**Hand-over after the visit: folding arm for a solar wing**

The customer is a small satellite builder with a clean room, a bench and hand tools. They need a folding arm that carries a solar wing clear of the spacecraft once in orbit and then stays open and rigid without power. They want 20 a year, at about 40,000 euros each without wing and drive.

- **Folded size:** within 950 mm high, 400 mm wide and 200 mm deep. Mass up to 7.5 kg, wiring included.
- **Reach:** when open, the wing's mounting face stands at least 1.1 m from the face of the wing drive.
- **Drive side:** four M6 screws on 124 x 35 mm, and two 5 mm dowels 106 mm apart at mid-height.
- **Wing side:** four M6 screws on 76 x 28 mm, and two MIL-DTL-38999 connectors, shell 15.
- **Wing:** 300 kg m², 2.4 kW at 100 V.
- **Loads when open:** 50 N m at any joint, and 40 N across the wing face as the arm locks.
- **Launch:** 10 g folded. With vibration, the customer counts this as 3 kN across any one support.
- **Opening:** within 4 minutes, released anywhere from -40 to +80 °C. Each joint reports when it is fully open.
- **Supply:** 28 V firing pulses of 5 A for 10 ms, on main and spare lines; either must be enough. One more 28 V output gives 0.5 A for the hour before release. There is no motor controller. The spacecraft's plugs are a 78-way D-sub and a separate 9-way D-sub for firing.
- **Vacuum:** no oil or grease near the cells. Materials must pass ECSS-Q-ST-70-02.
- **Ground tests:** about 20 openings before flight, with a rig carrying the weight. The customer refolds and rearms the arm themselves, and wants to unplug the main harness at the root.

---

**What the arm has to survive**

The 40 N at the wing face acts 1.26 m from the root hinge, so it gives 40 x 1.26 = 50 N m there. That matches the joint rating, and I size both hinges for 50 N m. At launch each support takes 3 kN across. Opening is slow and weightless, so the drive needs little torque. Stopping the wing gently matters more.

**Getting 1.1 m of reach out of a 950 mm space**

1. **Two members, folded back to back.** A single straight arm of 1.1 m doesn't fit in 950 mm. A telescope would fit, but its wing cables would have to pay out lengthwise. I use a link with 457 mm between hinge axes and a beam that reaches 800 mm beyond the elbow. The root opens 90° and the elbow 180°.

2. **The hinges are tied together.** If the root opened alone, the upper end of the beam would swing into the root. A wire loop runs from a fixed root pulley of 31 mm radius to an elbow pulley of 15.5 mm, so the elbow turns twice as far. A push rod would meet a dead centre within 180°. The 1.6 mm rope breaks at 2130 N. Folding the arm by its tip is estimated to pull 920 N, a factor of 2.3. Four PEEK rollers lead the rope past the link, each with a keeper.

**Opening without a motor**

3. **Constant-torque springs.** Geared motors would need a controller that the spacecraft lacks, and would strain the price for a single opening. The root spring gives 2.0 N m and the two elbow springs 2.6 N m together. Through the 2:1 loop that is 2.0 + 2 x 2.6 = 7.2 N m at the root.

4. **One damper sets the speed of both hinges.** At 25 °C it gives 600 N m s/rad. 7.2 / 600 = 0.012 rad/s, so 90° takes 130 s. At 80 °C it gives 240, and the arm opens in about 50 s. Silicone thickens in the cold, so a 10 W heater with a thermostat draws 0.36 A before release.

5. **Dry bearings.** Three PTFE-lined spherical bearings on 8 mm pins and two lined bushes need no grease. The elbow's right bearing locates; the left one can slide 0.5 mm either way, so width errors can't brace the pair.

**Staying open without play**

6. **A wedge at each hinge.** A spring-loaded arm drops an 8 mm pin behind a flank with 5° of taper and presses the hinge against an adjustable stop. A plain pawl would leave play. At the root, 50 N m on a 56 mm lever is 0.9 kN. At the elbow the lever is 21.4 mm, so the pin takes 2.3 kN. On a 6 mm thick cam that is about 1900 MPa of contact pressure, so cam and pin must be hardened steel; the model doesn't yet say so for the cam.

**Holding the folded arm through launch**

7. **Two cones, preloaded on the spot.** One cone sits on the link and one on the root. At each, a titanium tie rod draws a socket in the beam onto the cone with 2 kN. Straps round the package would load the thin panel and beam. With 20° flanks and no friction, a cone stays seated up to 2 / tan 20° = 5.5 kN across. The sockets are potted with the arm folded, so the two cones don't fight.

8. **Pin pullers release the rods.** Friction in the rod's eye and in the pin's supports is 2 x 2 kN x 0.2 = 0.8 kN with a sound dry film. The puller gives 2.7 kN. Each has a main and a spare bridgewire, wired apart from all other cores to the 9-way socket.

**Structure at this price**

9. **Phenolic laminate for beam and link skins.** The beam is a 94 x 50 mm tube with 2 mm walls. Even if 50 N m acted at its 31 mm socket holes, the stress would be 7 MPa. The link has 1.5 mm skins on a foam core, 36 mm thick in all. There, 50 N m is 1.45 kN in each skin, or 13 MPa across the row of screw holes. A hole's edge sees about three times that, 40 MPa; such laminate breaks at some 60 MPa, and has to be tested hot. Carbon would be stiffer, but its strength would go unused and it costs more.

10. **Aluminium fittings, one on blades.** Over 100 K the hinge frame grows 137 x 23e-6 x 100 = 0.31 mm between its feet. Four 0.8 mm blades in the left foot take up what the panel doesn't follow.

**Carrying 24 A round a 180° elbow**

11. **Cables coil on the elbow's axis.** Six pairs at 4 A carry 2.4 kW at 100 V; six more are spare. They run in six branches. Loose loops could snag, so each branch winds 1.4 turns between guide discs. Opening takes out half a turn, and the coil grows from 20.5 to 32 mm radius, inside discs of 43 mm radius. At the root the trunk makes a free loop and ends at four plugs, so it can be unplugged.

**Making 20 a year**

No piece justifies a mould or a casting pattern.

- Milled from 7075: fork, lug, hinge frame, feet, and the fittings at the elbow. Housing, combs and tip fitting are 6061.
- Turned: pins, drums, pulleys, cones and sockets. Rods, cones and sockets get a dry film.
- Laser-cut: cover, guide discs, fan plate, shim, and the rope keepers, which are then bent.
- Skins and core are routed from sheet and slab; the beam is sawn from tube.
- Bought: constant-torque springs, damper, bearings, pullers, switches, connectors, disc springs and screws.

**Assembly and rearming**

1. Fit the root housing with its sockets, cone, fork and lug.
2. Bond the link round its fittings, then add cone, hinge frame, guides and rollers.
3. Join link and root; fit root spring, pulley, damper and latch.
4. Bond the beam's fittings and bulkheads, put in the floating sockets, and join the beam at the elbow with its pins, drums and springs.
5. Fold the arm, fit both pullers, tension the rods from the beam's back, and pot the sockets.
6. Fit elbow pulley, cam, latch and disc stacks. Rig the rope and lay the harness.
7. On the spacecraft, take off the root cover and bolt the housing to the drive.

After each test firing, the customer lifts both latches, folds the arm, screws in two new pullers and tightens two nuts.

**Check against the brief**

- **Folded size:** met, about 862 x 350 x 177 mm with connectors and cable loops, against 950 x 400 x 200 mm.
- **Reach:** met, 1.28 m from the drive's face, against 1.1 m.
- **Mass:** estimated at 6.2 kg with harness; to be weighed.
- **Interfaces:** met, with M6 on 124 x 35 and 76 x 28 mm and dowels 106 mm apart; the heater draws 0.36 A of the 0.5 A available.
- **Wing power:** the contacts are rated for it; the heating of the bundled cores in vacuum is to be tested.
- **50 N m and 40 N:** to be tested. The elbow flank is the most highly stressed contact. Latching at 80 °C is estimated at 36 N m.
- **Rigid without power:** the latches hold by springs and wedges; the stiffness has to be worked out, and its limit asked of the customer.
- **Launch:** to be tested. Temperature may add 2 kN across to the 3 kN and take 4% off the preload. A cone then lifts at 1.92 / tan 20° = 5.3 kN, which leaves only 0.3 kN. Slimmer cones must widen that: 15° flanks give 1.92 / tan 15° = 7.2 kN, if the sockets still draw off.
- **Opening time:** 130 s at 25 °C and an estimated 170 s at 10 °C. Below that it depends on the heater; to be tested, along with harness drag in the cold.
- **Main or spare firing:** either bridgewire fires the puller; release to be tested. If the dry film fails, the pin needs an estimated 2.6 kN of the 2.7 kN available. Temperature can add 4%, which uses up the rest, so a stronger puller is needed.
- **Reporting:** open at the elbow, where the latch works the switches with its pin still 36 x 1.1 / 19 = 2.1 mm off its seat, so its tappet must be set back; missed at the root, where they operate 1.1 mm before the stop, on a 69 mm lever: about 1° early, and whether or not the latch has dropped. Before release, two more switches, worked by the root's latch arm, must be wired in series with them, one to each; to be tested with the latch held up. Their place has to be worked out, with the arm's rest and the lead's path: behind the arm's bolt, where the elbow has its switches, they need about 13 mm with their terminals, but a connector lead leaves only 8 mm, and the arm's rest stands in that gap. The model still lacks these two switches.
- **Vacuum:** the bearings run dry, but the damper at the root is filled with silicone fluid, and its seals are to be tested for leaks. Laminate, foam, resins, nylon ties and silicone parts are to be tested.
- **20 ground openings:** to be tested. Each firing uses up two pullers, 40 in all, which adds to the cost of the tests; the customer must be asked who pays.
- **Unplugging at the root:** met, by four plugs.
- **Price:** not costed; quotes are needed. Springs instead of motors, phenolic laminate, plain machining and bought parts serve it.

One risk stays open: because the hinges are tied together, a jam in one stops both. Each hinge's torque margin over friction and harness drag has to be worked out.

design.py (build123d, millimetres) builds the pieces and their assembly, and ends with product, the parts list, where each made piece names the folder of its shop programs. Its other words: bodies: what moves as one, the first standing still; joins: how the copies of a body hold; joints: a tree, each at 0 in the pose drawn; stops: copies that meet at the end of a range; couples: gears, screws, belts and cables; followers: pushed along until they touch; springs: their two ends; cables: drawn only; order: each copy with the way it comes from, and how far; show: about six seconds of the product at work; stands: false if it is held, hung or bolted down; mounted: what a wall, door or bench holds; part_of: the larger machine; yearly: how many are made in a year; spec: the ratings, loads, sizes and flows of such a product; drives: what moves each axis; tools: tool points with their payload. Part 1 of 4:

FILE: design.py
import functools
import math

from build123d import *


# ---- Axes. Hinge pieces are drawn round their axis: x along it, then (y, z).
DISC_R = 43
ELBOW = Vector(0, 0, DISC_R)
ROOT = Vector(0, -35, 499)
ROOT_RANGE = 90
ELBOW_RANGE = 180

# ---- Threads and fits
PITCH = {2: 0.4, 3: 0.5, 4: 0.7, 5: 0.8, 6: 1, 8: 1.25, 10: 1}
CLEAR = {2: 2.4, 3: 3.4, 4: 4.5, 5: 5.5, 6: 6.6}
DOWEL = 4
PRESS = 0.02  # an undersize reamer, where a pin is pressed in
LEAD = 0.3  # lead-in of reamed holes
BOND = 0.1  # bond line

# ---- Root housing and cover
ARCH_X, ARCH_Z, ARCH_R = 15, 66, 54
ROOT_HALF = ARCH_X + ARCH_R
ROOT_FOOT = 30
ROOT_FRONT, ROOT_BACK = -21, 26  # depth
ROOT_FLOOR = 3
COVER_T = 2
PAD_R, PAD_Y = 53, 4
PAD_ANGLES = (-60, -17, 17, 60)
ARCH_SCREW_R, ARCH_SCREW_ANGLES = 46, (4, 26.5, 49, 71.5)
COVER_SCREWS = [(s * x, z) for s in (-1, 1) for x, z in [(x, z) for x in (44, 62) for z in (46, 65)]
                + [(ARCH_X + ARCH_SCREW_R * math.sin(math.radians(a)), ARCH_Z + ARCH_SCREW_R * math.cos(math.radians(a))) for a in ARCH_SCREW_ANGLES]]
SIDE_SCREWS = [(-6, 60), (15, 60), (15, 48)]
SIDE_DOWELS = [(-6, 49), (4.5, 62)]
SIDE_GRIP = 6  # under the heads of the side screws
BAY_FOOT, BAY_LEDGE, BAY_BOSS, BAY_NECK = 71, 5, 82, (-8, 38)  # the bay's floor is thick behind the root cone, and its neck leads to the large socket
# The wing drive's flange takes the cover's place, with four M6 and two dowels of 5. Its axis then runs along the open arm,
# and a straight driver passes a drive of 110 on both sides
MOUNT_X, MOUNT_Z, MOUNT_DOWEL_X = 62, (37, 72), 53

# ---- D-sub sockets (MIL-DTL-24308), sunk in the underside, where their plugs are reached with the drive bolted on and stay inside the frame's swing.
# Flange, rear shell, front-mount cut-out, screw pitch, recess for the plug and place
DSUB_LEDGE, DSUB_FLANGE_T, DSUB_DEPTH, DSUB_TOP = ROOT_FOOT + 7, 1, 6, 53
DSUB_REAR = DSUB_LEDGE + DSUB_DEPTH
DSUB = dict(flange=(67, 15.4), shell=(55.3, 13.6), cut_out=(56.5, 16), pitch=61.1, recess=(75, 21), at=Location((19, -3)))  # shell size 5
FIRING_DSUB = dict(flange=(30.8, 12.5), shell=(19.3, 10.7), cut_out=(20.5, 11.4), pitch=25, recess=(38, 16), at=Location((-42, 3), 90))  # shell size 1
# The firing socket has a walled pocket, and each pair a hole and a grommet of its own
FIRING_POCKET, FIRING_MID, FIRING_FLOOR = (24, 27), (-27, 52.5), 18
FIRING_D, FIRING_WAYS, FIRING_DOWN, FIRING_BACK = 2, (-30, -22), 1.5, 42.5  # x of main and spare, y of the holes in the underside, z of those in the back
GROMMET_D, GROMMET_BORE, GROMMET_L, GROMMET_LIP = 4, 2.2, 4.5, (5.5, 0.5)

# ---- MIL-DTL-38999 series III: flange, pitch of its holes, front-mount cut-out, coupling thread and rear thread
SHELL_13 = dict(flange=28.6, holes=23, cut_out=20, barrel=22.2, rear=18)  # on the arch
SHELL_15 = dict(flange=31, holes=24.6, cut_out=23.2, barrel=25.4, rear=22)  # at the tip
FLANGE_T = 2.5
PLUG_D, PLUG_FROM, PLUG_TO = 29, 4.5, 21
KNEE, KNEE_ANGLE, OUTLET, BOOT = 39, 80, 24, 10
PLUG_CLOCK = (150, 180, 0, 35)  # where each backshell points, about its connector

# ---- Root fork (left) and root lug (right)
CHEEK_FRONT, CHEEK_BACK, CHEEK_LOW, CHEEK_TOP = -18, 22, 31, 76
FORK_X, FORK_GAP, FORK_R = (-88, -ROOT_HALF), (-82.5, -73.5), 16.5
EARTH_SCREW = (-78, 44)
LUG_X, LUG_NECK, LUG_BOSS, LUG_BODY = 77, 6, 12, 80
TAIL_ANGLE, TAIL_SCREW, TAIL_L = 45, 10, 13.5  # seat of the spring's end
POST_AT, POST_D, POST_END = (2, 39), 12, 117
SADDLE_W, SADDLE_D, SADDLE_Z, SADDLE_WALL = 17, 24, (-19, 13), 2.5
FLUTES, FLUTE_PITCH, FLUTE_W, FLUTE_DEPTH = 3, 4, 2, 0.8  # down the saddle's front

# ---- Hinge frame and its feet
FRAME_FRONT, FRAME_BACK = -13, -1
BAR_Z = (-49.5, -31)
FRAME_LOW, UPRIGHT_TOP = -72, -18
LEFT_UPRIGHT, LEFT_LUG = (-88, -74.5), (-79.5, -74.5)
LEFT_FRONT, LEFT_BACK = -18, 21  # depth
RIGHT_UPRIGHT, RIGHT_GAP, RIGHT_BACK = (66.5, 87.5), (70.5, 83.5), 17
PAD_INNER, LEFT_PAD = 54.5, -83
FOOT_X, FOOT_HALF = 68.5, 12.5
FOOT_DOWEL_Z = -61
FOOT_SCREWS = [(-8.5, FOOT_DOWEL_Z - 6), (8.5, FOOT_DOWEL_Z + 6)]
TONGUE_T, TONGUE_TOP = 8, -50
FOOT_BASE, FOOT_PLUG = -88, 11
# The frame grows 0.31 over 100 K: 0.2 kN, and 110 MPa either way in the blades. 25 N m at launch is 145 MPa
BLADES, BLADE_PITCH, BLADE_T, BLADE_Z, BLADE_BACK = 4, 5.5, 0.8, (-90, -70), 23
FRAME_STRAP = (LUG_X, -46)

# ---- Bearings: GE 8 C spherical plain bearing (ISO 12240-1) with a retaining ring in the groove of DIN 472, and 6 x 8 bushes
PIN_D, RING_D, RING_W, BALL_D, BALL_W = 8, 16, 5, 13, 8
SHOULDER_D, COLLAR_D, COLLAR_T = 10, 12, 1.6  # what clamps a ball passes through the ear beside it; the nut bears on a collar
CLIP_GROOVE, CLIP_W = 16.8, 1.1
RING_FLOAT = 0.5  # the elbow's right bearing locates; the left one slides so far either way in its seat
SHAFT_D, BUSH_D, BUSH_L = 6, 8, 4
SHAFT_X = (-104, -66.5)

# ---- Constant-torque springs: leaves of 12 x 0.11, seven to a spring of 0.65 N m
STRIP_W, DRUM_R, STORE_R, AXLE_D = 12, 11, 8, 5
PLY = 0.85  # one spring and the gap to the next
ROOT_PACK, ELBOW_PACK = 3 * PLY, 2 * PLY
ROOT_STORE, ELBOW_STORE = (3, -27.5), (-8, 27.5)
DRUM_X, DRUM_FLAT = 17.5, 10

# ---- Root pulley and damper. The wires take the elbow's 2.6 N m to the damper: 240 N in the rear one and 70 N in the front one, 480 and 60 at the start.
# Folding the arm by its tip puts 920 N in the front wire, and leaves 40 N in the rear one.
WIRE_D = 1.6  # 7 x 19 stainless rope, breaks at 2130 N
ROOT_PULLEY_R, ROOT_PULLEY_X = 31, -116
ELBOW_PULLEY_R = ROOT_PULLEY_R * ROOT_RANGE / ELBOW_RANGE
HUB_R, HUB_BORE, HUB_PILOT, HUB_FLOOR, HUB_PCD = 13.5, 24, 23, 6, 17
WEB_OUT = -118
TAKE_OFFS = [(92, 1), (195, -1)]  # where the rear and the front wire leave the root pulley for their studs, and in which sense
NOTCH_FLOOR, ANCHOR_LUG, LUG_LOW = 25.3, (1.5, 5), 27.5  # the anchor's lugs bear on the ends of two notches in the rim
ANCHOR_R, ANCHOR_T, ANCHOR_W, ANCHOR_TOP = 26, 4, 11.5, 42
ANCHOR_MID = sum(angle for angle, _ in TAKE_OFFS) / 2
ANCHOR_ANGLES = (ANCHOR_MID - 13, ANCHOR_MID + 13)
# 10 N/mm, set to 90 N. A pulled wire's seats meet after 1 and carry its load; the other wire's spring takes up 8.8, of which folding needs 5.3.
# Both nuts together set the tension, one against the other the phase: both hinges latch within 1.2 of the right length
TENSION_D, TENSION_WIRE, TENSION_COILS, TENSION_L, TENSION_FREE, TENSION_STOP = 10, 1.5, 7, 17.2, 26, 1
TENSION_SEAT, SPIGOT_D, SPIGOT_L = 1.2, 4.4, 2
STUD_L, STUD_GRIP, STUD_FROM, STUD_FLATS = 30, 11, 4.5, (2, 3)  # a stud slides in its seats, and stops 2 short of the pulley's groove
ELBOW_BALL, SWAGE_D, ELBOW_GROOVE, CHEEK_T, ELBOW_RIM = 3, 4, WIRE_D + 0.2, 1.2, 18.5  # the ball in the rope's middle is shut in between pulley and cheek
# The damper gives 600 N m s/rad at 25 C and 240 at 80 C: the wing latches with 14 and 36 N m. On insulating washers, its heater keeps it over 10 C
DAMPER_FLANGE, DAMPER_PCD, DAMPER_WASHER = 1.5, 34, 1
HEATER_L, HEATER_T, HEATER_WAY, THERMOSTAT, THERMOSTAT_AT = 14, 0.3, (23.5, 180), (9, 3), (14, 150)  # places are a radius and an angle

# ---- Latch arm, the same at both hinges. It holds in tension, and its pin wedges the hinge against the stop on a flank too flat for any load to lift it
ARM_L, ARM_W, ARM_TAIL, TAIL_R, NOSE_R = 36, 10, 19, 6.5, 6.2
LATCH_PIN, LATCH_PLAY, WEDGE, PIVOT_D, PIVOT_L = 8, 0.5, 5, 8, 20  # the play is on the flank that doesn't hold
TAKE_UP = 3.5  # degrees that an arm can go on past its seat: 0.26 on the flank, for play and bedding
ARM_PLAY, ARM_FORK = 0.15, (18, 6.4)  # the fork: depth behind the pin, width
LATCH_SPRING_D, LATCH_SPRING_WIRE, LATCH_SPRING_COILS, LATCH_SPRING_FREE, SEAT, SPRING_POCKET, SPRING_AT = 6, 0.8, 9, 22, 16, 2, 11
TAPPET_HEAD, TAPPET_GAP = 3.5, 1  # a hexagon bolt, screwed in or out to set the switches
TAPPET_REACH = TAIL_R + TAPPET_GAP + TAPPET_HEAD
SWITCH_T, SWITCH_PITCH, SWITCH_PLUNGER, SWITCH_FREE = 5.8, 6.5, 1.5, 9.6
SWITCH_STROKE, SWITCH_PRESS = 3.3, 1.9  # long-stroke switches: they operate at 0.8, and the take-up presses them to 3.1

# ---- Elbow latch: the pin rides on a cam and drops into its slot; 50 N m is 2.3 kN and 1900 MPa
ELBOW_CAM_R, ELBOW_CAM_X, CAM_T, LATCH_DROP = 24, 61.5, 6, 10.5
ELBOW_WIRE_X = ELBOW_CAM_X + CAM_T / 2 - CHEEK_T - ELBOW_GROOVE / 2
ELBOW_LATCH = (-ELBOW_CAM_R - LATCH_PIN / 2, ARM_L)
ELBOW_SHELF = ELBOW_CAM_X - ARM_W / 2 - ARM_PLAY

# ---- Root latch, behind the housing: a catch on the fixed foot lifts the pin and hooks over it; 50 N m is 0.9 kN. (y, z) with the hinge open
ROOT_HOOK, ROOT_LIFT = (56, 22.5), 15
ROOT_LATCH = (ROOT_HOOK[0], ROOT_HOOK[1] + ARM_L)
ROOT_SHELF = FOOT_X - ARM_W / 2 - ARM_PLAY
CATCH_BASE, CATCH_T, CATCH_POST, POST_TOP = 4, 5, (64.5, 73), 27
CATCH_TOP = FRAME_BACK + TONGUE_T + CATCH_BASE
BRACKET_WEB, BRACKET_FLANGE = 11, 10
BRACKET_SCREWS, BRACKET_DOWELS = [(45, 37), (45, 51)], [(33, 37), (58, 37)]  # (x, z)
STOP_AT = (ROOT_SHELF - BRACKET_WEB / 2, 55)  # (x, y)

# ---- Link: a sandwich panel, drawn flat from the middle of its lower edge
LINK = Vector(0, ROOT.Y, 121)
LINK_T, SKIN, EDGE = 36, 1.5, 4
CORE_T = LINK_T - 2 * SKIN
LINK_L, WAIST, SHOULDER, LINK_HALF, LINK_TOP_HALF = 284, 167, 269, 47, 85
LINK_FRONT, LINK_BACK = LINK.Y - LINK_T / 2, LINK.Y + LINK_T / 2
LINK_END = LINK.Z - ELBOW.Z
LINK_TOP = LINK.Z + LINK_L - ROOT.Z
LOW_SCREWS = [(s * x, 7) for s in (-1, 1) for x in (24.5, 37.5)]
TOP_SCREW_X, TOP_SCREW_DOWN = 6.5, 5.5
TOP_SCREWS = [(s * FOOT_X + t * TOP_SCREW_X, LINK_L - TOP_SCREW_DOWN) for s in (-1, 1) for t in (-1, 1)]
HOLD_AT, RING_AT = 200.5, 54
TIE_BASES = (92.5, 122, 253.5)
CLOSURE_T, CLOSURE_SINK = 2, 1.5
SPLICE, POTTING = 1.5, 6  # foaming adhesive round the core, and potting round the inserts
GUIDE_AT, GUIDE_PITCH, INSERT_W, INSERT_L = 139, 20, 10, 32

# ---- Two hold-downs, on the link and on the root. At each a tie rod draws a socket in the beam onto a cone with 2 kN, which closes on the spot
# and bends neither link nor beam. A puller's pin holds the rod's eye; it needs 0.8 kN on its dry film, and 2.6 kN if the film has failed.
CAP_D, CAP_T, CAP_LIFT, CAP_PILOT = 62, 3, 11, 4
CONE_D, CONE_ANGLE, CONE_Y, CONE_BORE, CONE_BODY, CONE_LIP = 24, 20, (7, 16), 13, 30, 4
PULLER_Y, PULLER_SEAT, PULLER_PIN, PULLER_STROKE = -1.5, 12.5, 6, 16
ROD_D, ROD_END, ROD_EYE, ROD_FLAT, ROD_KEY = 5, 10, 7, 3.5, 3
CONE_DEPTH = CONE_Y[1] - PULLER_Y + ROD_EYE + 0.1
# Five disc springs DIN 2093 A 25 in series, each 2.05 high when free, 1.5 kN/mm together: 100 K change the preload by 4%
SPRING_DISCS, SPRING_OD, SPRING_ID, SPRING_T, SPRING_SET, SPRING_SHIM = 5, 25, 12.2, 1.5, 1.775, 1
# Each socket floats in a bulkhead, and is potted there with the arm folded and both cones seated, so that neither holds the other off
SOCKET_D, SOCKET_FLANGE, SOCKET_FLOAT = 30, 1.5, 0.5
BULKHEAD_H, BULKHEAD_WALL, BULKHEAD_VENT = 36, 2, 4
RING_FLANGE, RING_BODY, KICK_STROKE = 17, 12, 2.7
SNUBBERS, SNUBBER_PAD = [(-30, 385), (30, 385)], 3

# ---- The root's cone is the launch lock of the root hinge. It takes 0.3 kN across for each g, and its preload keeps it seated to 5.5 kN.
# 100 K strain the loop between the two cones by 0.35, which adds 2 kN across. A shim, picked from 0.5 to 1.5, sets the folded arm upright.
# The unfolding beam draws the socket straight off
LOCK_Z, LOCK_FLANGE, LOCK_FLANGE_T, LOCK_SHIM, LOCK_PILOT = 56, 52, 7, 1, (16, 5)
LOCK_SCREWS = [(s * 7, t * 19) for s in (-1, 1) for t in (-1, 1)]
CHANNEL_W, CHANNEL_DEPTH = 20, 3.5  # room in the housing's back for the puller and its socket wrench

# ---- Elbow
LEG_X, BEARING_X, BOSS_R = (27, 45), 39.5, 13
LEG_FRONT, CROSSBAR_Z, LINK_PLUG = -30, (27, 40), 22
ELBOW_STOP, STOP_REACH = (-36, 35), 35
EAR_X = (46, 56)
BASE_Z = (40, 48)
FINGER_W, FINGER_FOOT, FINGER_SCREWS, FINGER_DOWEL = 8, 16, (19, 27.5), 50  # 50 N m is 1.4 kN at the tip and 100 MPa at the heel
HEAD_T, STACK_PCD, STACK_SCREWS, STACK_DOWELS = 2.5, 18, (30, 150, 270), (210, 330)
SPOOL_X, SPOOL_NECK, SPOOL_T, SPOOL_SHAFT, SPOOL_HEAD = ELBOW_CAM_X + CAM_T / 2, 7.5, 9, 10, 11
DISCS, DISC_T, SLOT, SPACER_R, ROD_R = 6, 1, 10, 17, 14
STACK_X = SPOOL_X + SPOOL_T
STACK_END = STACK_X + DISCS * (SLOT + DISC_T)
SLOTS = [STACK_X + SLOT / 2 + k * (SLOT + DISC_T) for k in range(DISCS)]
COIL_R, CROSSING = 20.5, 120  # the coil grows to 32 as the elbow opens; it changes slots over so many degrees
WINDOW_R, WINDOW_ANGLES = (17.5, 36), (45, 212)
FRONT_COMB_Y, FRONT_COMB_T, FRONT_COMB_Z, FRONT_COMB_SCREWS, FRONT_COMB_FOOT = -38, 6, (87, 99), 8, 72
REAR_COMB_Y, REAR_COMB_T, REAR_COMB_Z, REAR_COMB_SCREWS = 40, 8, (58, 76), 10.5
REAR_COMB_MID, COMB_WINDOW = sum(REAR_COMB_Z) / 2, (10, 11)
ARM_SCREWS, SPOOL_ARM_T = (REAR_COMB_MID - 5, REAR_COMB_MID + 5), 6

# ---- Beam
BEAM_W, BEAM_D, BEAM_WALL, BEAM_CORNER, BEAM_FRONT = 94, 50, 2, 4, 10  # depth
BEAM_BACK = BEAM_FRONT + BEAM_D
BEAM = Vector(0, BEAM_FRONT + BEAM_D / 2, ELBOW.Z + BASE_Z[1])
BEAM_L, BEAM_PLUG, PLUG_LEAD = 746, 40, 1  # length
TIP = BEAM + Vector(0, 0, BEAM_L)
TIP_T, TIP_PLUG, TIP_SCREWS, TIP_SOCKETS, TIP_HOLES = 6, 28, (-11, 11), (21, 45), (38, 14)
FAN_T, FAN_SCREWS = 1.5, (26, 116)
FAN_TAP = 12  # right through the plug's wall, into the corner of its pocket
BEAM_VENTS, VENT_D = (41, 407), 3

# ---- Wire guides
ROLLER_R, ROLLER_W, ROLLER_WAY = 10, 5.8, 8.5
UPPER_ROLLER = Vector(ROOT_PULLEY_X + ROLLER_WAY, -17.5, -56)
UPPER_TILT = Vector(-0.45, -0.85, -0.25).normalized()
UPPER_REAR_ROLLER = Vector(ROOT_PULLEY_X + ROLLER_WAY, 33, -70)
GUIDE_SCREWS, GUIDE_DOWELS = [(2, -38), (13, -37)], [(-9, -40), (7.5, -45)]
GUIDE = LINK + Vector(-LINK_HALF, 0, GUIDE_AT)
LOWER_ROLLER, LOWER_TURN = Vector(-19, 5, 0), 15
LOWER_TILT = Vector(math.sin(math.radians(LOWER_TURN)), -math.cos(math.radians(LOWER_TURN)), 0)
LOWER_REAR_ROLLER = Vector(-19, 43, -16)
ROLLER_SHOULDER, KEEPER_T, KEEPER_W, KEEPER_HOLE, KEEPER_GAP = 6, 1, 8, 4.1, 0.6
ROLLER_SEAT = ROLLER_SHOULDER / 2 + KEEPER_T

# ---- Harness
TRUNK_D, LEAD_D, BRANCH_D, MOUNT_H, MOUNT_TUNNEL = 16, 7.5, 6, 4, 1.6
WRAP_D, WRAP_L, LACE_W = 6.6, 12, 3  # tape under each tie, and two turns of lacing tape
CABLE_LIFT = MOUNT_H + WRAP_D / 2
# (x, z, heading from +z toward +x) of each tie
LINK_TIES = [(-15, 395, 60), (-17, 380, 52), (-15, 358, 62), (35.5, 357, 14), (49, 353, 16), (62, 349, 19)]
WAIST_TIES = [(40, 284, 14), (26.5, 279, 14), (13, 274, 14)]
FAN_TIES = [(73, 156, -64), (66, 141, -57), (55, 131, -50)]
BAND_SPOTS = [(68, 184, 126), (66, 174, 126), (63, 165, 136)]  # bands of tape where the branches leave the link
BEAM_LANES, BEAM_TIES = (37.5, 26, 14.5), (370, 590, 780)  # the middle stays free for the tie rods' nuts
TRUNK_TIE, TRUNK_HEADING, TRUNK_PITCH, TRUNK_PLATE = (90, 420), 54, 13, 2  # the first of two ties on the link's corner
CLIP_H, FIRING_CLIPS = 4, [(-4, 389, -25), (27, 353, -55)]  # of the firing pairs on the link's back
PATCHES = [(-160, 634, 35), (-128, 648, 35), (-118, 621, 185)]
PATCH, PATCH_Y, SENSOR_D = 17, ROOT.Y + 5, 0.7

X, Y, Z = Vector(1, 0, 0), Vector(0, 1, 0), Vector(0, 0, 1)
ON_FLOOR = (Align.CENTER, Align.CENTER, Align.MIN)


# ---------------------------------------------------------------- Features that many pieces share
def polar(r, angle, centre=(0, 0)):
    return centre[0] + r * math.cos(math.radians(angle)), centre[1] + r * math.sin(math.radians(angle))


def tangent(point, r, side):
    """Where a line from point touches the circle r round the origin: side 1 anticlockwise from the point, -1 clockwise."""
    return polar(r, math.degrees(math.atan2(point[1], point[0]) + side * math.acos(r / math.hypot(*point[:2]))))


def at(point, way, x_dir=None):
    """The place whose z axis points along way."""
    way = Vector(way).normalized()
    return Location(Plane(Vector(point), x_dir or (Y if abs(way.X) > 0.9 else X - way * way.X), way))


def side_view(x):
    """Sketches in (y, z), extrudes toward +x."""
    return Plane.YZ.offset(x)


def front_view(y):
    """Sketches in (x, z), extrudes toward -y."""
    return Plane.XZ.offset(-y)


def outline(*corners, mode=Mode.ADD):
    """A polygon in the open sketch; a corner (a, b, r) is rounded."""
    turn = sum(p[0] * q[1] - q[0] * p[1] for p, q in zip(corners, corners[1:] + corners[:1]))
    face = Face(Wire.make_polygon([c[:2] for c in (corners if turn > 0 else corners[::-1])]))
    for c in corners:
        if len(c) == 3:
            face = face.fillet_2d(c[2], [face.vertices().sort_by_distance((*c[:2], 0))[0]])
    add(face, mode=mode)


def lobe(a, ra, b, rb):
    """Two circles and their common tangents, in the open sketch."""
    way, spread = math.degrees(math.atan2(b[1] - a[1], b[0] - a[0])), math.degrees(math.acos((ra - rb) / math.dist(a, b)))
    corners = [polar(ra, way - spread, a), polar(rb, way - spread, b), polar(rb, way + spread, b), polar(ra, way + spread, a)]
    add(Face(Wire([Edge.make_line(*corners[:2]), Edge.make_three_point_arc(corners[1], polar(rb, way, b), corners[2]),
                   Edge.make_line(*corners[2:]), Edge.make_three_point_arc(corners[3], polar(ra, way + 180, a), corners[0])])))


def block(x, y, z, mode=Mode.ADD):
    with Locations(tuple(sum(span) / 2 for span in (x, y, z))):
        Box(*(abs(b - a) for a, b in (x, y, z)), mode=mode)


def spun(*profile):
    """A solid of revolution about z from (radius, z) corners."""
    return Solid.revolve(Face(Wire.make_polygon([(r, 0, z) for r, z in profile])), 360, Axis.Z)


def turned(*profile):
    add(spun(*profile))


def sink(points, way, *wall):
    """Cuts a round hole with that wall, (radius, depth) from the mouth down, at each point."""
    cutter = spun((0, wall[0][1]), *wall, (0, wall[-1][1]))
    add([at(p, way) * cutter for p in points], mode=Mode.SUBTRACT)


def drill(points, way, d, depth):
    sink(points, way, (d / 2, 0), (d / 2, depth))


def counterbore(points, way, d, depth):
    sink(points, way, (d / 2, 0), (d / 2, depth))


def ream(points, way, d, depth, through=True):
    """H7, with a lead-in; a blind one is drilled 1 deeper."""
    sink(points, way, (d / 2 + LEAD, 0), (d / 2, LEAD), (d / 2, depth), *([] if through else [(d / 2 - 0.1, depth), (d / 2 - 0.1, depth + 1)]))


def tap(points, way, m, depth, through=False):
    """A blind thread is drilled two pitches deeper."""
    core = (m - PITCH[m]) / 2
    sink(points, way, (m / 2, 0), (m / 2, depth), *([] if through else [(core, depth), (core, depth + 2 * PITCH[m])]))


def bearing_seat(point, way, deep, through, play=0):
    """Seat for a GE 8 C that lies so deep, with a shoulder and the groove of its retaining ring: a press seat, or H7 with that play on each side."""
    r, clip, floor = (RING_D if play else RING_D - PRESS) / 2, deep - play - RING_W - CLIP_W, deep + play
    sink([point], way, (r + LEAD, 0), (r, LEAD), (r, clip), (CLIP_GROOVE / 2, clip), (CLIP_GROOVE / 2, clip + CLIP_W), (r, clip + CLIP_W), (r, floor), (r - 1, floor), (r - 1, through))


def ring_of(d, angles, x=None, z=None):
    """Points on a pitch circle: in the plane at x, or in the plane at z."""
    return [(x, *polar(d / 2, a)) if z is None else (*polar(d / 2, a), z) for a in angles]


def pad(angle):
    """Seat of a connector on the arch."""
    way = Vector(math.sin(math.radians(angle)), 0, math.cos(math.radians(angle)))
    return at(Vector(math.copysign(ARCH_X, angle), PAD_Y, ARCH_Z) + way * PAD_R, way, Y.cross(way))


def flange_holes(seat, shell, z=0):
    return [(seat * Pos(a * shell["holes"] / 2, b * shell["holes"] / 2, z)).position for a in (-1, 1) for b in (-1, 1)]


def dsub_holes(dsub, z):
    return [(dsub["at"] * Pos(s * dsub["pitch"] / 2, 0, z)).position for s in (-1, 1)]


def strand_point(take_off, along, r=ROOT_PULLEY_R):
    """(y, z) so far along a wire's straight run to its stud, or on a line beside it at r from the hinge."""
    angle, sense = take_off
    return polar(along, angle + 90 * sense, polar(r, angle))


def way_of(place):
    return Plane(place).z_dir


def latch_point(pivot, along, toward_cam):
    """(y, z) of a point that lies along a latch arm from its pivot, and toward its cam or catch."""
    return pivot[0] + toward_cam, pivot[1] - along


def latch_block(pivot, shelf, along, half, *faces):
    """A block on the shelf, beside the arm's tail."""
    block((shelf, shelf + ARM_PLAY + ARM_W), [latch_point(pivot, along, f)[0] for f in faces], [latch_point(pivot, along + s * half, 0)[1] for s in (-1, 1)])


def switch_holes(place, x):
    return [(x, p.Y, p.Z) for p in ((place * Pos(s * SWITCH_PITCH / 2, 0)).position for s in (-1, 1))]


def latch_holes(pivot, shelf, switches, thin=0):
    """Pivot, switch screws and spring pocket in the shelf at x = shelf; a thin shelf is reamed through."""
    ream([(shelf, *pivot)], -X, PIVOT_D - PRESS, thin or PIVOT_L - ARM_W - 2 * ARM_PLAY, through=bool(thin))
    tap(switch_holes(switches, shelf), -X, 2, 5.2)
    counterbore([(shelf + ARM_PLAY + ARM_W / 2, *latch_point(pivot, -SPRING_AT, SEAT))], Y, LATCH_SPRING_D + 0.4, SPRING_POCKET)


ROOT_TAPPET = at((FOOT_X, sum(CATCH_POST) / 2, POST_TOP + 1.5), Z)
ROOT_SWITCHES = at(ROOT_TAPPET.position + (ROOT_SHELF + 2 * SWITCH_T - FOOT_X, SWITCH_PLUNGER, TAPPET_HEAD - SWITCH_PRESS + SWITCH_FREE), -X, Y)
ELBOW_SWITCHES = at((ELBOW_SHELF, *ELBOW_LATCH), X, -Z) * Rot(0, 0, LATCH_DROP) * Pos(SWITCH_PLUNGER - ARM_TAIL, SWITCH_PRESS - TAPPET_REACH - SWITCH_FREE)


# ---------------------------------------------------------------- Root
def arch(r, foot, corner=()):
    outline((-ARCH_X - r, foot, *corner), (ARCH_X + r, foot, *corner), (ARCH_X + r, ARCH_Z + r, r), (-ARCH_X - r, ARCH_Z + r, r))


def make_root_housing():
    def meet(a, ra, b, rb):
        a, b = math.radians(a), math.radians(b)
        return ARCH_X + (ra * math.cos(b) - rb * math.cos(a)) / math.sin(a - b), ARCH_Z + (rb * math.sin(a) - ra * math.sin(b)) / math.sin(a - b)

    facets = [(90, ARCH_R), (PAD_ANGLES[3], PAD_R), (sum(PAD_ANGLES[2:]) / 2, PAD_R + 2), (PAD_ANGLES[2], PAD_R), (0, PAD_R + 2.5)]
    half = [(ROOT_HALF, ROOT_FOOT), *(meet(*a, *b) for a, b in zip(facets, facets[1:]))]
    with BuildPart() as housing:
        with BuildSketch(front_view(ROOT_BACK)):
            outline(*half, *((-x, z) for x, z in half[::-1]))
        extrude(amount=ROOT_BACK - ROOT_FRONT)
        dome = [(55, BAY_FOOT, 7), (52, 87, 12), (36, 103, 12), (16, 108, 12)]
        left, right = BAY_NECK
        neck = [(left, BAY_FOOT, 2), (left, DSUB_REAR, 5.5), (right, DSUB_REAR, 5.5), (right, BAY_FOOT, 2)]
        for floor, bay in ((BAY_LEDGE, neck + mirrored(dome)), (ROOT_BACK - ROOT_FLOOR, mirrored([(12, BAY_BOSS, 6), (24, BAY_FOOT, 7), *dome]))):  # wiring bay
            with BuildSketch(front_view(floor)):
                outline(*bay)
            extrude(amount=floor - ROOT_FRONT, mode=Mode.SUBTRACT)
        with BuildSketch(front_view(FIRING_FLOOR)):
            with Locations(FIRING_MID):
                RectangleRounded(*FIRING_POCKET, 5.5)
        extrude(amount=FIRING_FLOOR - ROOT_FRONT, mode=Mode.SUBTRACT)
        for dsub in (DSUB, FIRING_DSUB):
            for size, corner, top in ((dsub["recess"], 5, DSUB_LEDGE), (dsub["cut_out"], 3.2, DSUB_TOP)):
                with BuildSketch(Plane.XY.offset(ROOT_FOOT)):
                    with Locations(dsub["at"]):
                        RectangleRounded(*size, corner)
                extrude(amount=top - ROOT_FOOT, mode=Mode.SUBTRACT)
            tap(dsub_holes(dsub, DSUB_LEDGE), Z, 3, DSUB_DEPTH)
        with BuildSketch(front_view(ROOT_BACK)):  # channel of the pin puller
            with Locations((2 - PULLER_SEAT - ROOT_HALF / 2, LOCK_Z)):
                RectangleRounded(ROOT_HALF, CHANNEL_W, 6.5)
        extrude(amount=CHANNEL_DEPTH, mode=Mode.SUBTRACT)
        tap([(x, ROOT_FRONT, z) for x, z in COVER_SCREWS], Y, 3, 7)
        for s in (-1, 1):
            tap([(s * ROOT_HALF, *p) for p in SIDE_SCREWS], X * -s, 5, 11.5)
            ream([(s * ROOT_HALF, *p) for p in SIDE_DOWELS], X * -s, DOWEL - PRESS, 6.5, through=False)
        tap([(x, ROOT_BACK, z) for x, z in BRACKET_SCREWS], -Y, 5, 11.5)
        ream([(x, ROOT_BACK, z) for x, z in BRACKET_DOWELS], -Y, DOWEL - PRESS, 6.5, through=False)
        tap([(x, ROOT_BACK, LOCK_Z + z) for x, z in LOCK_SCREWS], -Y, 5, 13.5)
        ream([(0, ROOT_BACK, LOCK_Z)], -Y, LOCK_PILOT[0], LOCK_PILOT[1], through=False)
        tap([(s * MOUNT_X, ROOT_FRONT, z) for s in (-1, 1) for z in MOUNT_Z], Y, 6, 12)
        ream([(s * MOUNT_DOWEL_X, ROOT_FRONT, sum(MOUNT_Z) / 2) for s in (-1, 1)], Y, 5, 8, through=False)
        for seat in map(pad, PAD_ANGLES):
            drill([seat.position], -way_of(seat), SHELL_13["cut_out"], 20)
            tap(flange_holes(seat, SHELL_13), -way_of(seat), 3, 6.5)
        drill([(x, ROOT_BACK, FIRING_BACK) for x in FIRING_WAYS], -Y, GROMMET_D, ROOT_BACK - FIRING_FLOOR)
        drill([(x, FIRING_DOWN, ROOT_FOOT) for x in FIRING_WAYS], Z, GROMMET_D, FIRING_BACK - ROOT_FOOT)
    return housing.part


def make_root_cover():
    """Guards the drive's seat and the sockets until the arm is bolted to its drive."""
    with BuildPart() as cover:
        with BuildSketch():
            arch(ARCH_R, ROOT_FOOT, (1,))
        extrude(amount=COVER_T)
        drill([(x, z, COVER_T) for x, z in COVER_SCREWS], -Z, CLEAR[3], COVER_T)
    return cover.part


def cone_radius(y):
    return CONE_D / 2 - (y - CONE_Y[0]) * math.tan(math.radians(CONE_ANGLE))


def cone_head(base):
    """Profile of a hold-down's cone that is drawn from y = base: shoulder, flank, and the bore of the tie rod's eye."""
    (foot, tip), body, bore, floor = (y - base for y in CONE_Y), CONE_BODY / 2, CONE_BORE / 2, CONE_Y[1] - CONE_DEPTH - base
    return (body, foot - 0.5), (body - 0.5, foot), (CONE_D / 2, foot), (cone_radius(CONE_Y[1]), tip), (bore + 0.5, tip), (bore, tip - 0.5), (bore, floor), (0, floor)


def puller_holes(base, far_side):
    """The puller's thread, and the hole that takes its pin's tip."""
    tap([(PULLER_SEAT, 0, PULLER_Y - base)], -X, 10, PULLER_SEAT - 2, through=True)
    ream([(-far_side, 0, PULLER_Y - base)], X, PULLER_PIN + 0.1, far_side)


LOCK_BASE = ROOT.Y + ROOT_BACK + LOCK_SHIM


def make_root_cone():
    """Drawn from its shim."""
    rim, (pilot, deep), t = LOCK_FLANGE / 2, LOCK_PILOT, LOCK_FLANGE_T
    r = pilot / 2 - 0.02
    with BuildPart() as cone:
        turned((0, -deep), (r - 0.5, -deep), (r, 0.5 - deep), (r, 0), (rim, 0), (rim, t), (CONE_BODY / 2, t), *cone_head(LOCK_BASE))
        for s in (-1, 1):
            block((s * PULLER_SEAT, s * rim), (-rim, rim), (0, CONE_Y[0] - LOCK_BASE), mode=Mode.SUBTRACT)
        drill([(*p, t) for p in LOCK_SCREWS], -Z, CLEAR[5], t)
        puller_holes(LOCK_BASE, PULLER_SEAT)
    return cone.part


def make_cone_shim():
    with BuildPart() as shim:
        with BuildSketch():
            Circle(LOCK_FLANGE / 2)
            Rectangle(2 * PULLER_SEAT - 0.5, LOCK_FLANGE, mode=Mode.INTERSECT)
            Circle(LOCK_PILOT[0] / 2 + 0.2, mode=Mode.SUBTRACT)
            with Locations(*LOCK_SCREWS):
                Circle(CLEAR[5] / 2, mode=Mode.SUBTRACT)
        extrude(amount=LOCK_SHIM)
    return shim.part


def side_fixing(outer, inner):
    way, t = X * math.copysign(1, inner - outer), abs(inner - outer)
    drill([(outer, *p) for p in SIDE_SCREWS], way, CLEAR[5], t)
    counterbore([(outer, *p) for p in SIDE_SCREWS], way, 9.5, t - SIDE_GRIP)
    ream([(outer, *p) for p in SIDE_DOWELS], way, DOWEL, t)


HUB_SCREWS, HUB_DOWELS = (45, 135, 225, 315), (0, 180)


def make_root_fork():
    with BuildPart() as fork:
        with BuildSketch(side_view(FORK_X[0])):
            outline(tangent((CHEEK_FRONT, CHEEK_LOW), FORK_R, 1), (FORK_R, 0), (FORK_R, CHEEK_LOW, 4.5), (CHEEK_BACK, CHEEK_LOW), (CHEEK_BACK, CHEEK_TOP),
                    (CHEEK_FRONT, CHEEK_TOP), (CHEEK_FRONT, CHEEK_LOW))
            Circle(FORK_R)
        extrude(amount=FORK_X[1] - FORK_X[0])
        with BuildSketch(front_view(FORK_R + 10)):
            outline((FORK_GAP[0], -20), (FORK_GAP[1], -20), (FORK_GAP[1], CHEEK_LOW, 4.2), (FORK_GAP[0], CHEEK_LOW, 4.2))
        extrude(amount=2 * FORK_R + 20, mode=Mode.SUBTRACT)
        side_fixing(*FORK_X)
        ream([(FORK_X[0], 0, 0)], X, BUSH_D, FORK_X[1] - FORK_X[0])
        tap(ring_of(HUB_PCD, HUB_SCREWS, x=FORK_X[0]), X, 3, FORK_GAP[0] - FORK_X[0], through=True)
        ream(ring_of(HUB_PCD, HUB_DOWELS, x=FORK_X[0]), X, DOWEL - PRESS, FORK_GAP[0] - FORK_X[0])
        tap([(EARTH_SCREW[0], CHEEK_FRONT, EARTH_SCREW[1])], Y, 4, 7)  # for the spacecraft's bonding strap
    return fork.part


def tail_point(along, above=0):
    """(y, z) on the flat that carries the root spring's end."""
    return polar(along, TAIL_ANGLE + 90, polar(DRUM_R + above, TAIL_ANGLE))


LUG_STRAP = (74.5, 68.5)


def make_root_lug():
    notch = tail_point(17)
    with BuildPart() as lug:
        with BuildSketch(side_view(ROOT_HALF)):
            outline((0, 0), tail_point(0), (*notch, 3.5), (CHEEK_BACK, notch[1] + CHEEK_BACK - notch[0]), (CHEEK_BACK, CHEEK_TOP), (CHEEK_FRONT, CHEEK_TOP),
                    (CHEEK_FRONT, CHEEK_LOW), tangent((CHEEK_FRONT, CHEEK_LOW), DRUM_R, 1))
        extrude(amount=LUG_BODY - ROOT_HALF)
        block((ROOT_HALF, LUG_X - LUG_NECK / 2), (-30, 30), (-20, CHEEK_LOW), mode=Mode.SUBTRACT)
        with BuildSketch(side_view(LUG_X)):  # the boss is the spring's output drum
            Circle(DRUM_R)
        extrude(amount=LUG_BOSS / 2, both=True)
        side_fixing(LUG_BODY, ROOT_HALF)
        bearing_seat((LUG_X + LUG_BOSS / 2, 0, 0), -X, (LUG_BOSS + RING_W) / 2, LUG_BOSS)
        tap([(LUG_BODY, *POST_AT)], -X, 6, LUG_BODY - ROOT_HALF, through=True)
        tap([(LUG_X, *tail_point(TAIL_SCREW))], (0, *polar(-1, TAIL_ANGLE)), 3, 6.5)
        tap([(LUG_STRAP[0], CHEEK_BACK, LUG_STRAP[1])], -Y, 3, 7)
    return lug.part


POST_L, POST_STUD = POST_END - LUG_BODY, 10


def make_harness_post():
    r = POST_D / 2
    with BuildPart() as post:
        turned((0, -POST_STUD), (2.3, -POST_STUD), (3, 0.7 - POST_STUD), (3, -2), (2.3, -2), (2.3, 0), (7.5, 0), (7.5, 3), (r, 4.5), (r, POST_L - 0.5), (r - 0.5, POST_L), (0, POST_L))
        tap([(0, 0, POST_L)], -Z, 4, 9)
        for s in (-1, 1):  # spanner flats
            block((s * 5, s * 8), (-8, 8), (POST_L - 10, POST_L), mode=Mode.SUBTRACT)
    return post.part


def make_harness_saddle():
    half = SADDLE_D / 2
    with BuildPart() as saddle:
        block((0, SADDLE_W), (-half, half), SADDLE_Z)
        block((SADDLE_WALL, SADDLE_W - SADDLE_WALL), (SADDLE_WALL - half, half), SADDLE_Z, mode=Mode.SUBTRACT)
        with BuildSketch(front_view(FLUTE_DEPTH - half)):
            with Locations((SADDLE_W / 2, sum(SADDLE_Z) / 2)):
                with GridLocations(FLUTE_PITCH, 1, FLUTES, 1):
                    Rectangle(FLUTE_W, SADDLE_Z[1] - SADDLE_Z[0])
        extrude(amount=FLUTE_DEPTH, mode=Mode.SUBTRACT)
        drill([(0, 0, 0)], X, CLEAR[4], SADDLE_WALL)
        drill([(SADDLE_W, 0, 0)], -X, 7.5, SADDLE_WALL)  # way for the screw
    return saddle.part


# The pulley and the damper are drawn along z, from the fork outward; (x, y) there is (-y, z) at the hinge.
PULLEY_L, DAMPER_SCREWS, DAMPER_FROM = FORK_X[0] - WEB_OUT, (90, 210, 330), 10
DAMPER_SEAT = PULLEY_L + DAMPER_WASHER


def make_root_pulley():
    rim, root, way, web = ROOT_PULLEY_R + 1.5, ROOT_PULLEY_R - WIRE_D / 2, FORK_X[0] - ROOT_PULLEY_X, PULLEY_L - 4.5
    half = WIRE_D / 2 + 0.1
    with BuildPart() as pulley:
        turned((3.5, 0), (12, 0), (12, 3), (HUB_R - 0.5, 3), (HUB_R, 3.5), (HUB_R, web), (rim, web), (rim, way - half), (root, way - half),
               (root, way + half), (rim, way + half), (rim, PULLEY_L), (HUB_BORE / 2 + 0.5, PULLEY_L), (HUB_BORE / 2, PULLEY_L - 0.5),
               (HUB_BORE / 2, DAMPER_FROM + 3), (HUB_PILOT / 2, DAMPER_FROM + 2.5), (HUB_PILOT / 2, HUB_FLOOR), (3.5, HUB_FLOOR))
        with BuildSketch(Plane.XY.offset(web)):  # notches for the anchor's lugs and the springs
            for angle, sense in TAKE_OFFS:
                point = functools.partial(strand_point, (180 - angle, -sense))
                outline((*point(ANCHOR_LUG[0], NOTCH_FLOOR), 2.1), point(rim, NOTCH_FLOOR), point(rim, rim), point(ANCHOR_LUG[0], rim))
        extrude(amount=PULLEY_L - web, mode=Mode.SUBTRACT)
        drill(ring_of(HUB_PCD, HUB_SCREWS, z=0), Z, CLEAR[3], HUB_FLOOR)
        ream(ring_of(HUB_PCD, HUB_DOWELS, z=0), Z, DOWEL, HUB_FLOOR)
        tap(ring_of(DAMPER_PCD, DAMPER_SCREWS, z=PULLEY_L), -Z, 3, PULLEY_L - web, through=True)
        tap(ring_of(2 * ANCHOR_R, [180 - a for a in ANCHOR_ANGLES], z=PULLEY_L), -Z, 3, PULLEY_L - web, through=True)
        drill([(*polar(*HEATER_WAY), PULLEY_L)], -Z, GROMMET_D, PULLEY_L - web)
    return pulley.part


def make_wire_anchor():
    """A plate on the pulley's face, with a lug for each wire's spring; the rear lug has the eye, the front one a guard."""
    rear, front = (functools.partial(strand_point, take_off) for take_off in TAKE_OFFS)
    (back, face), outer, inner, guard = ANCHOR_LUG, WEB_OUT - ANCHOR_T, 21, (37.5, 39.5)
    with BuildPart() as anchor:
        with BuildSketch(side_view(outer)):
            outline(rear(back, inner), rear(back, LUG_LOW), rear(face, LUG_LOW), (*rear(face, NOTCH_FLOOR), 1.5), (*polar(NOTCH_FLOOR / math.cos(math.radians(ANCHOR_MID - TAKE_OFFS[0][0])), ANCHOR_MID), 12),
                    (*front(face, NOTCH_FLOOR), 1.5), front(face, LUG_LOW), front(back, LUG_LOW), front(back, inner))
            Circle(inner, mode=Mode.SUBTRACT)
        extrude(amount=ANCHOR_T)
        with BuildSketch(side_view(outer)):
            outline(rear(back, LUG_LOW), rear(face, LUG_LOW), rear(face, ANCHOR_TOP), rear(back, ANCHOR_TOP))
            outline(front(back, LUG_LOW), front(face, LUG_LOW), (*front(face, guard[0]), 1.6), front(26, guard[0]), front(26, guard[1]), (*front(back, guard[1]), 3))
        extrude(amount=ANCHOR_W)
        with BuildSketch(Plane((outer + ANCHOR_W / 2 + 1, *rear(back, ANCHOR_TOP - 3.9)), X, (0, *polar(1, TAKE_OFFS[0][0] + 90)))):  # eye for handling on the ground
            RectangleRounded(6, 4.6, 2.1)
        extrude(amount=face - back, mode=Mode.SUBTRACT)
        drill(ring_of(2 * ANCHOR_R, ANCHOR_ANGLES, x=outer), X, CLEAR[3], ANCHOR_T)
        for angle, sense in TAKE_OFFS:
            drill([(ROOT_PULLEY_X, *strand_point((angle, sense), back))], (0, *polar(1, angle + 90 * sense)), SPIGOT_D + 0.1, face - back)
    return anchor.part


SHAFT_L, SHAFT_FLATS, CROSS_PIN = SHAFT_X[1] - SHAFT_X[0], 4, 2


def make_damper_shaft():
    r = SHAFT_D / 2 - 0.02
    with BuildPart() as shaft:
        turned((0, 0), (r - 0.5, 0), (r, 0.5), (r, SHAFT_L - 0.5), (r - 0.5, SHAFT_L), (0, SHAFT_L))
        for s in (-1, 1):  # tongue for the damper's coupling
            block((s * SHAFT_FLATS / 2, s * 4), (-4, 4), (SHAFT_L - 7, SHAFT_L), mode=Mode.SUBTRACT)
        ream([(r, 0, SHAFT_X[1] - sum(LEFT_LUG) / 2)], -X, CROSS_PIN, 2 * r)
    return shaft.part


ROOT_PIN_L = RIGHT_UPRIGHT[1] - RIGHT_UPRIGHT[0]
ROOT_SHOULDER = (ROOT_PIN_L - BALL_W) / 2


def make_root_pin():
    r, big, neck = PIN_D / 2 - 0.01, SHOULDER_D / 2 - 0.01, ROOT_PIN_L - 0.5
    with BuildPart() as pin:
        turned((0, -2), (5.7, -2), (6, -1.7), (6, 0), (big, 0), (big, ROOT_SHOULDER - 0.2), (big - 0.2, ROOT_SHOULDER), (r, ROOT_SHOULDER), (r, neck - 0.5), (r - 0.5, neck),
               (2.3, neck), (2.3, neck + 2), (3, neck + 2), (3, neck + 6.3), (2.3, neck + 7), (0, neck + 7))
        for s in (-1, 1):  # spanner flats
            block((s * 5, s * 7), (-7, 7), (-2, 0), mode=Mode.SUBTRACT)
    return pin.part


def make_bearing_spacer():
    """Drawn from the ball's face. It goes in from outside, over the root pin and through the ear, and is the nut's washer."""
    r, bore, top = SHOULDER_D / 2 - 0.02, PIN_D / 2 + 0.02, ROOT_SHOULDER + COLLAR_T
    with BuildPart() as spacer:
        turned((bore + 0.15, 0), (r - 0.2, 0), (r, 0.2), (r, ROOT_SHOULDER), (COLLAR_D / 2, ROOT_SHOULDER), (COLLAR_D / 2, top), (3.2, top), (3.2, ROOT_SHOULDER - 0.1), (bore, ROOT_SHOULDER - 0.1), (bore, 0.15))
    return spacer.part


def make_root_storage_drum():
    h, bore = (RIGHT_GAP[1] - RIGHT_GAP[0]) / 2 - 0.15, AXLE_D / 2 + 0.05
    with BuildPart() as drum:
        turned((bore, -h), (STORE_R - 0.3, -h), (STORE_R, 0.3 - h), (STORE_R, h - 0.3), (STORE_R - 0.3, h), (bore, h))
    return drum.part

def make_latch_bracket():
    """Carries the root's latch arm, stop bolt and switches."""
    face, rest = ROOT_BACK + BRACKET_FLANGE, latch_point(ROOT_LATCH, -ARM_TAIL - 5, -TAPPET_REACH - 5)
    end, flange_top = latch_point(ROOT_LATCH, -SPRING_AT - 5, SEAT + 7), BRACKET_SCREWS[1][1] + 6
    with BuildPart() as bracket:
        with BuildSketch(side_view(ROOT_SHELF)):
            outline((ROOT_BACK, ROOT_FOOT), (end[0], ROOT_FOOT, 2), end, (rest[0] + 10, rest[1], 3), rest, (rest[0], flange_top, 4.2), (ROOT_BACK, flange_top))
        extrude(amount=-BRACKET_WEB)
        block((BRACKET_DOWELS[0][0] - 5, ROOT_SHELF), (ROOT_BACK, face), (ROOT_FOOT, flange_top))
        latch_block(ROOT_LATCH, ROOT_SHELF, -SPRING_AT, 5, SEAT, SEAT + 7)
        latch_block(ROOT_LATCH, ROOT_SHELF, -ARM_TAIL, 4, -TAPPET_REACH, -TAPPET_REACH - 5)  # the arm rests here
        drill([(x, ROOT_BACK, z) for x, z in BRACKET_SCREWS], Y, CLEAR[5], BRACKET_FLANGE)
        ream([(x, ROOT_BACK, z) for x, z in BRACKET_DOWELS], Y, DOWEL, 6, through=False)
        tap([(*STOP_AT, ROOT_FOOT)], Z, 5, 13)
        latch_holes(ROOT_LATCH, ROOT_SHELF, ROOT_SWITCHES, BRACKET_WEB)
    return bracket.part


def make_root_catch():
    """Drawn as it stands with the hinge open: a base under the foot's screws, the hook, and the post of the switches' tappet."""
    (y, z), (front, end), low = ROOT_HOOK, CATCH_POST, CATCH_TOP - CATCH_BASE
    seat, slope = polar(ARM_L, -90 - TAKE_UP, ROOT_LATCH), math.radians(WEDGE + TAKE_UP)
    throat, tip, top = y + LATCH_PIN / 2 + LATCH_PLAY, seat[0] - 2, z + 15
    ledge = lambda along: seat[1] + LATCH_PIN / 2 / math.cos(slope) + (seat[0] - along) * math.tan(slope)
    with BuildPart() as catch:
        block((-FOOT_HALF, FOOT_HALF), (-TONGUE_TOP, end), (low, CATCH_TOP))
        with BuildSketch(side_view(0)):
            outline((y, low), (y, CATCH_TOP), (throat, CATCH_TOP, 2.1), (throat, ledge(throat), 2.1), (tip, ledge(tip), 0.4), (tip + 2, top, 1), (tip + 5.5, top, 1),
                    (front, POST_TOP, 2.1), (end, POST_TOP), (end, low))
        extrude(amount=CATCH_T / 2, both=True)
        with BuildSketch(Plane.XY.offset(low)):
            outline(*mirrored([(CATCH_T / 2, front - 3.5), (CATCH_T / 2, front - 1.5, 4.2), (4, front + 1), (4, end)]))
        extrude(amount=POST_TOP - low)
        drill([(x, -z, CATCH_TOP) for x, z in FOOT_SCREWS], -Z, CLEAR[4], CATCH_BASE)
        tap([(0, sum(CATCH_POST) / 2, POST_TOP)], -Z, 5, 11)
    return catch.part


# ---------------------------------------------------------------- Link
def make_hinge_frame():
    low, top, ear = BAR_Z[0], BAR_Z[1], DRUM_R + 1
    with BuildPart() as frame:
        with BuildSketch(front_view(FRAME_BACK)):
            outline((LEFT_PAD, FRAME_LOW), (-PAD_INNER, FRAME_LOW), (-PAD_INNER, low, 3.5), (PAD_INNER, low, 3.5), (PAD_INNER, FRAME_LOW), (RIGHT_UPRIGHT[1], FRAME_LOW),
                    (RIGHT_UPRIGHT[1], UPRIGHT_TOP), (RIGHT_UPRIGHT[0], UPRIGHT_TOP), (RIGHT_UPRIGHT[0], top, 3.5), (LEFT_UPRIGHT[1], top, 3.5), (LEFT_UPRIGHT[1], UPRIGHT_TOP), (LEFT_PAD, UPRIGHT_TOP))
        extrude(amount=FRAME_BACK - FRAME_FRONT)
        block(LEFT_UPRIGHT, (LEFT_FRONT, LEFT_BACK), (low, UPRIGHT_TOP))
        with BuildSketch(side_view(LEFT_LUG[0])):
            a, b = (LEFT_FRONT, UPRIGHT_TOP), (LEFT_BACK, UPRIGHT_TOP)
            outline(a, b, tangent(b, DRUM_R, 1), tangent(a, DRUM_R, -1))
            Circle(DRUM_R)
        extrude(amount=LEFT_LUG[1] - LEFT_LUG[0])
        with BuildSketch(side_view(RIGHT_UPRIGHT[0])):
            a, b = (FRAME_FRONT, UPRIGHT_TOP), (RIGHT_BACK, UPRIGHT_TOP)
            outline(a, (FRAME_FRONT, low), (RIGHT_BACK, low), b, tangent(b, ear, 1), tangent(a, ear, -1))
            Circle(ear)
        extrude(amount=ROOT_PIN_L)
        block(RIGHT_GAP, (-20, 20), (UPRIGHT_TOP, 20), mode=Mode.SUBTRACT)
        with BuildSketch(front_view(RIGHT_BACK)):  # pocket of the storage drum
            outline((RIGHT_GAP[0], 0), (RIGHT_GAP[0], -43, 3.2), (RIGHT_GAP[1], -43, 3.2), (RIGHT_GAP[1], 0))
        extrude(amount=RIGHT_BACK - FRAME_FRONT - 2.3, mode=Mode.SUBTRACT)
        for x in (-FOOT_X, FOOT_X):
            tap([(x + a, FRAME_FRONT, z) for a, z in FOOT_SCREWS], Y, 4, FRAME_BACK - FRAME_FRONT, through=True)
            ream([(x, FRAME_FRONT, FOOT_DOWEL_Z)], Y, 3 - PRESS, FRAME_BACK - FRAME_FRONT)
        ream([(LEFT_LUG[0], 0, 0)], X, SHAFT_D, LEFT_LUG[1] - LEFT_LUG[0])
        counterbore([(sum(LEFT_LUG) / 2, -DRUM_R - 2, 0)], Y, 3, 2.5)
        ream([(sum(LEFT_LUG) / 2, 0.5 - DRUM_R, 0)], Y, CROSS_PIN - PRESS, 2 * DRUM_R + 2.5)
        tap([(LEFT_UPRIGHT[0], *p) for p in GUIDE_SCREWS], X, 5, LEFT_UPRIGHT[1] - LEFT_UPRIGHT[0], through=True)
        ream([(LEFT_UPRIGHT[0], *p) for p in GUIDE_DOWELS], X, DOWEL - PRESS, 6.5, through=False)
        ream([(RIGHT_UPRIGHT[1], 0, 0)], -X, SHOULDER_D, ROOT_PIN_L)
        ream([(RIGHT_UPRIGHT[1], *ROOT_STORE)], -X, AXLE_D - PRESS, ROOT_PIN_L)
        tap([(FRAME_STRAP[0], RIGHT_BACK, FRAME_STRAP[1])], -Y, 3, 7)
    return frame.part


PANEL_BOND_Z = LINK_TOP + 1.5


def foot(*above):
    """The plug in the link and the base; above them, from back to front, the neck and the tongue behind the frame's pad."""
    with BuildSketch(side_view(-FOOT_HALF)) as profile:
        outline((-CORE_T / 2, LINK_TOP - FOOT_PLUG), (CORE_T / 2, LINK_TOP - FOOT_PLUG), (CORE_T / 2, FOOT_BASE), *above, (-CORE_T / 2, FOOT_BASE))
    extrude(profile.sketch, 2 * FOOT_HALF)


def foot_holes(back):
    drill([(x, back, z) for x, z in FOOT_SCREWS], -Y, CLEAR[4], back - FRAME_BACK)
    ream([(0, back, FOOT_DOWEL_Z)], -Y, 3, back - FRAME_BACK)
    for s in (-1, 1):
        tap([(t * TOP_SCREW_X, s * CORE_T / 2, LINK_TOP - TOP_SCREW_DOWN) for t in (-1, 1)], Y * -s, 5, 10)


def make_flexure_foot():
    low, top = BLADE_Z
    with BuildPart() as part:
        foot((BLADE_BACK, -77, 20), (BLADE_BACK, TONGUE_TOP), (FRAME_BACK, TONGUE_TOP), (FRAME_BACK, -77, 11))
        with BuildSketch(front_view(BLADE_BACK)):
            with Locations((0, (low + top) / 2)):
                with GridLocations(BLADE_PITCH, 1, BLADES - 1, 1):
                    RectangleRounded(BLADE_PITCH - BLADE_T, top - low, 2.1)
                with Locations(*[(s * (BLADE_PITCH * (BLADES - 1) / 2 + BLADE_T / 2 + 5), 0) for s in (-1, 1)]):
                    RectangleRounded(10, top - low, 2.1)
        extrude(amount=BLADE_BACK + CORE_T / 2, mode=Mode.SUBTRACT)
        foot_holes(BLADE_BACK)
        tap([(FOOT_HALF, 0, PANEL_BOND_Z)], -X, 3, 7)
    return part.part


def make_fixed_foot():
    back, under = FRAME_BACK + TONGUE_T, FRAME_LOW - 0.5
    with BuildPart() as part:
        foot((back, -CATCH_POST[1] - 3.5, 8), (back, TONGUE_TOP), (FRAME_BACK, TONGUE_TOP), (FRAME_BACK, under), (FRAME_FRONT, under), (FRAME_FRONT, FOOT_BASE))
        foot_holes(back)
    return part.part


def link_side(inset=0):
    """The link's right edge from the bottom up, inset by so much."""
    slip = inset * math.tan(math.atan2(LINK_TOP_HALF - LINK_HALF, SHOULDER - WAIST) / 2)
    return [(LINK_HALF - inset, 0), (LINK_HALF - inset, WAIST + slip, 20 + inset), (LINK_TOP_HALF - inset, SHOULDER + slip, 20 - inset), (LINK_TOP_HALF - inset, LINK_L)]


def mirrored(half):
    return [*half, *((-c[0], *c[1:]) for c in half[::-1])]


def make_link_skin():
    with BuildPart() as skin:
        with BuildSketch():
            outline(*mirrored(link_side()))
            with Locations((0, HOLD_AT)):
                Circle(CONE_BODY / 2 + BOND, mode=Mode.SUBTRACT)
        extrude(amount=SKIN)
        drill([(x, y, SKIN) for x, y in LOW_SCREWS + TOP_SCREWS], -Z, CLEAR[5], SKIN)
        drill([(0, RING_AT, SKIN)], -Z, RING_BODY + 2 * BOND, SKIN)
    return skin.part


def make_link_edge():
    with BuildPart() as edge:
        with BuildSketch():
            outline(*link_side(), *link_side(EDGE)[::-1])
        extrude(amount=CORE_T / 2, both=True)
        drill([(LINK_HALF, GUIDE_AT + s * GUIDE_PITCH / 2, 0) for s in (-1, 1)], -X, CLEAR[3], EDGE)  # screws of the guide on the left, vents on the right
    return edge.part


def panel_room(gap):
    """What edges, feet, fitting and closure leave between the skins, less a gap; in the open sketch."""
    side = link_side(EDGE + gap)
    under_feet, between_feet = LINK_L - FOOT_PLUG - gap, FOOT_X - FOOT_HALF - gap
    corner = (between_feet, under_feet, 3.4) if gap else (between_feet, under_feet)
    outline(*mirrored(side))
    outline(*mirrored([(LINK_TOP_HALF, LINK_PLUG + gap), (LINK_TOP_HALF, under_feet), corner, (between_feet, LINK_L - CLOSURE_SINK - CLOSURE_T)]), mode=Mode.INTERSECT)


def core_plan():
    with BuildSketch(mode=Mode.PRIVATE) as plan:
        panel_room(SPLICE)
        with Locations((EDGE - LINK_HALF, GUIDE_AT)):
            RectangleRounded(2 * (INSERT_W + 2), INSERT_L + 4, 5, mode=Mode.SUBTRACT)
    return plan.sketch


POTTED = [(HOLD_AT, CONE_BODY), (RING_AT, RING_BODY)]


def make_link_core():
    with BuildPart() as core:
        with BuildSketch():
            add(core_plan())
            for along, d in POTTED:
                with Locations((0, along)):
                    Circle(d / 2 + POTTING, mode=Mode.SUBTRACT)
        extrude(amount=CORE_T / 2, both=True)
    return core.part
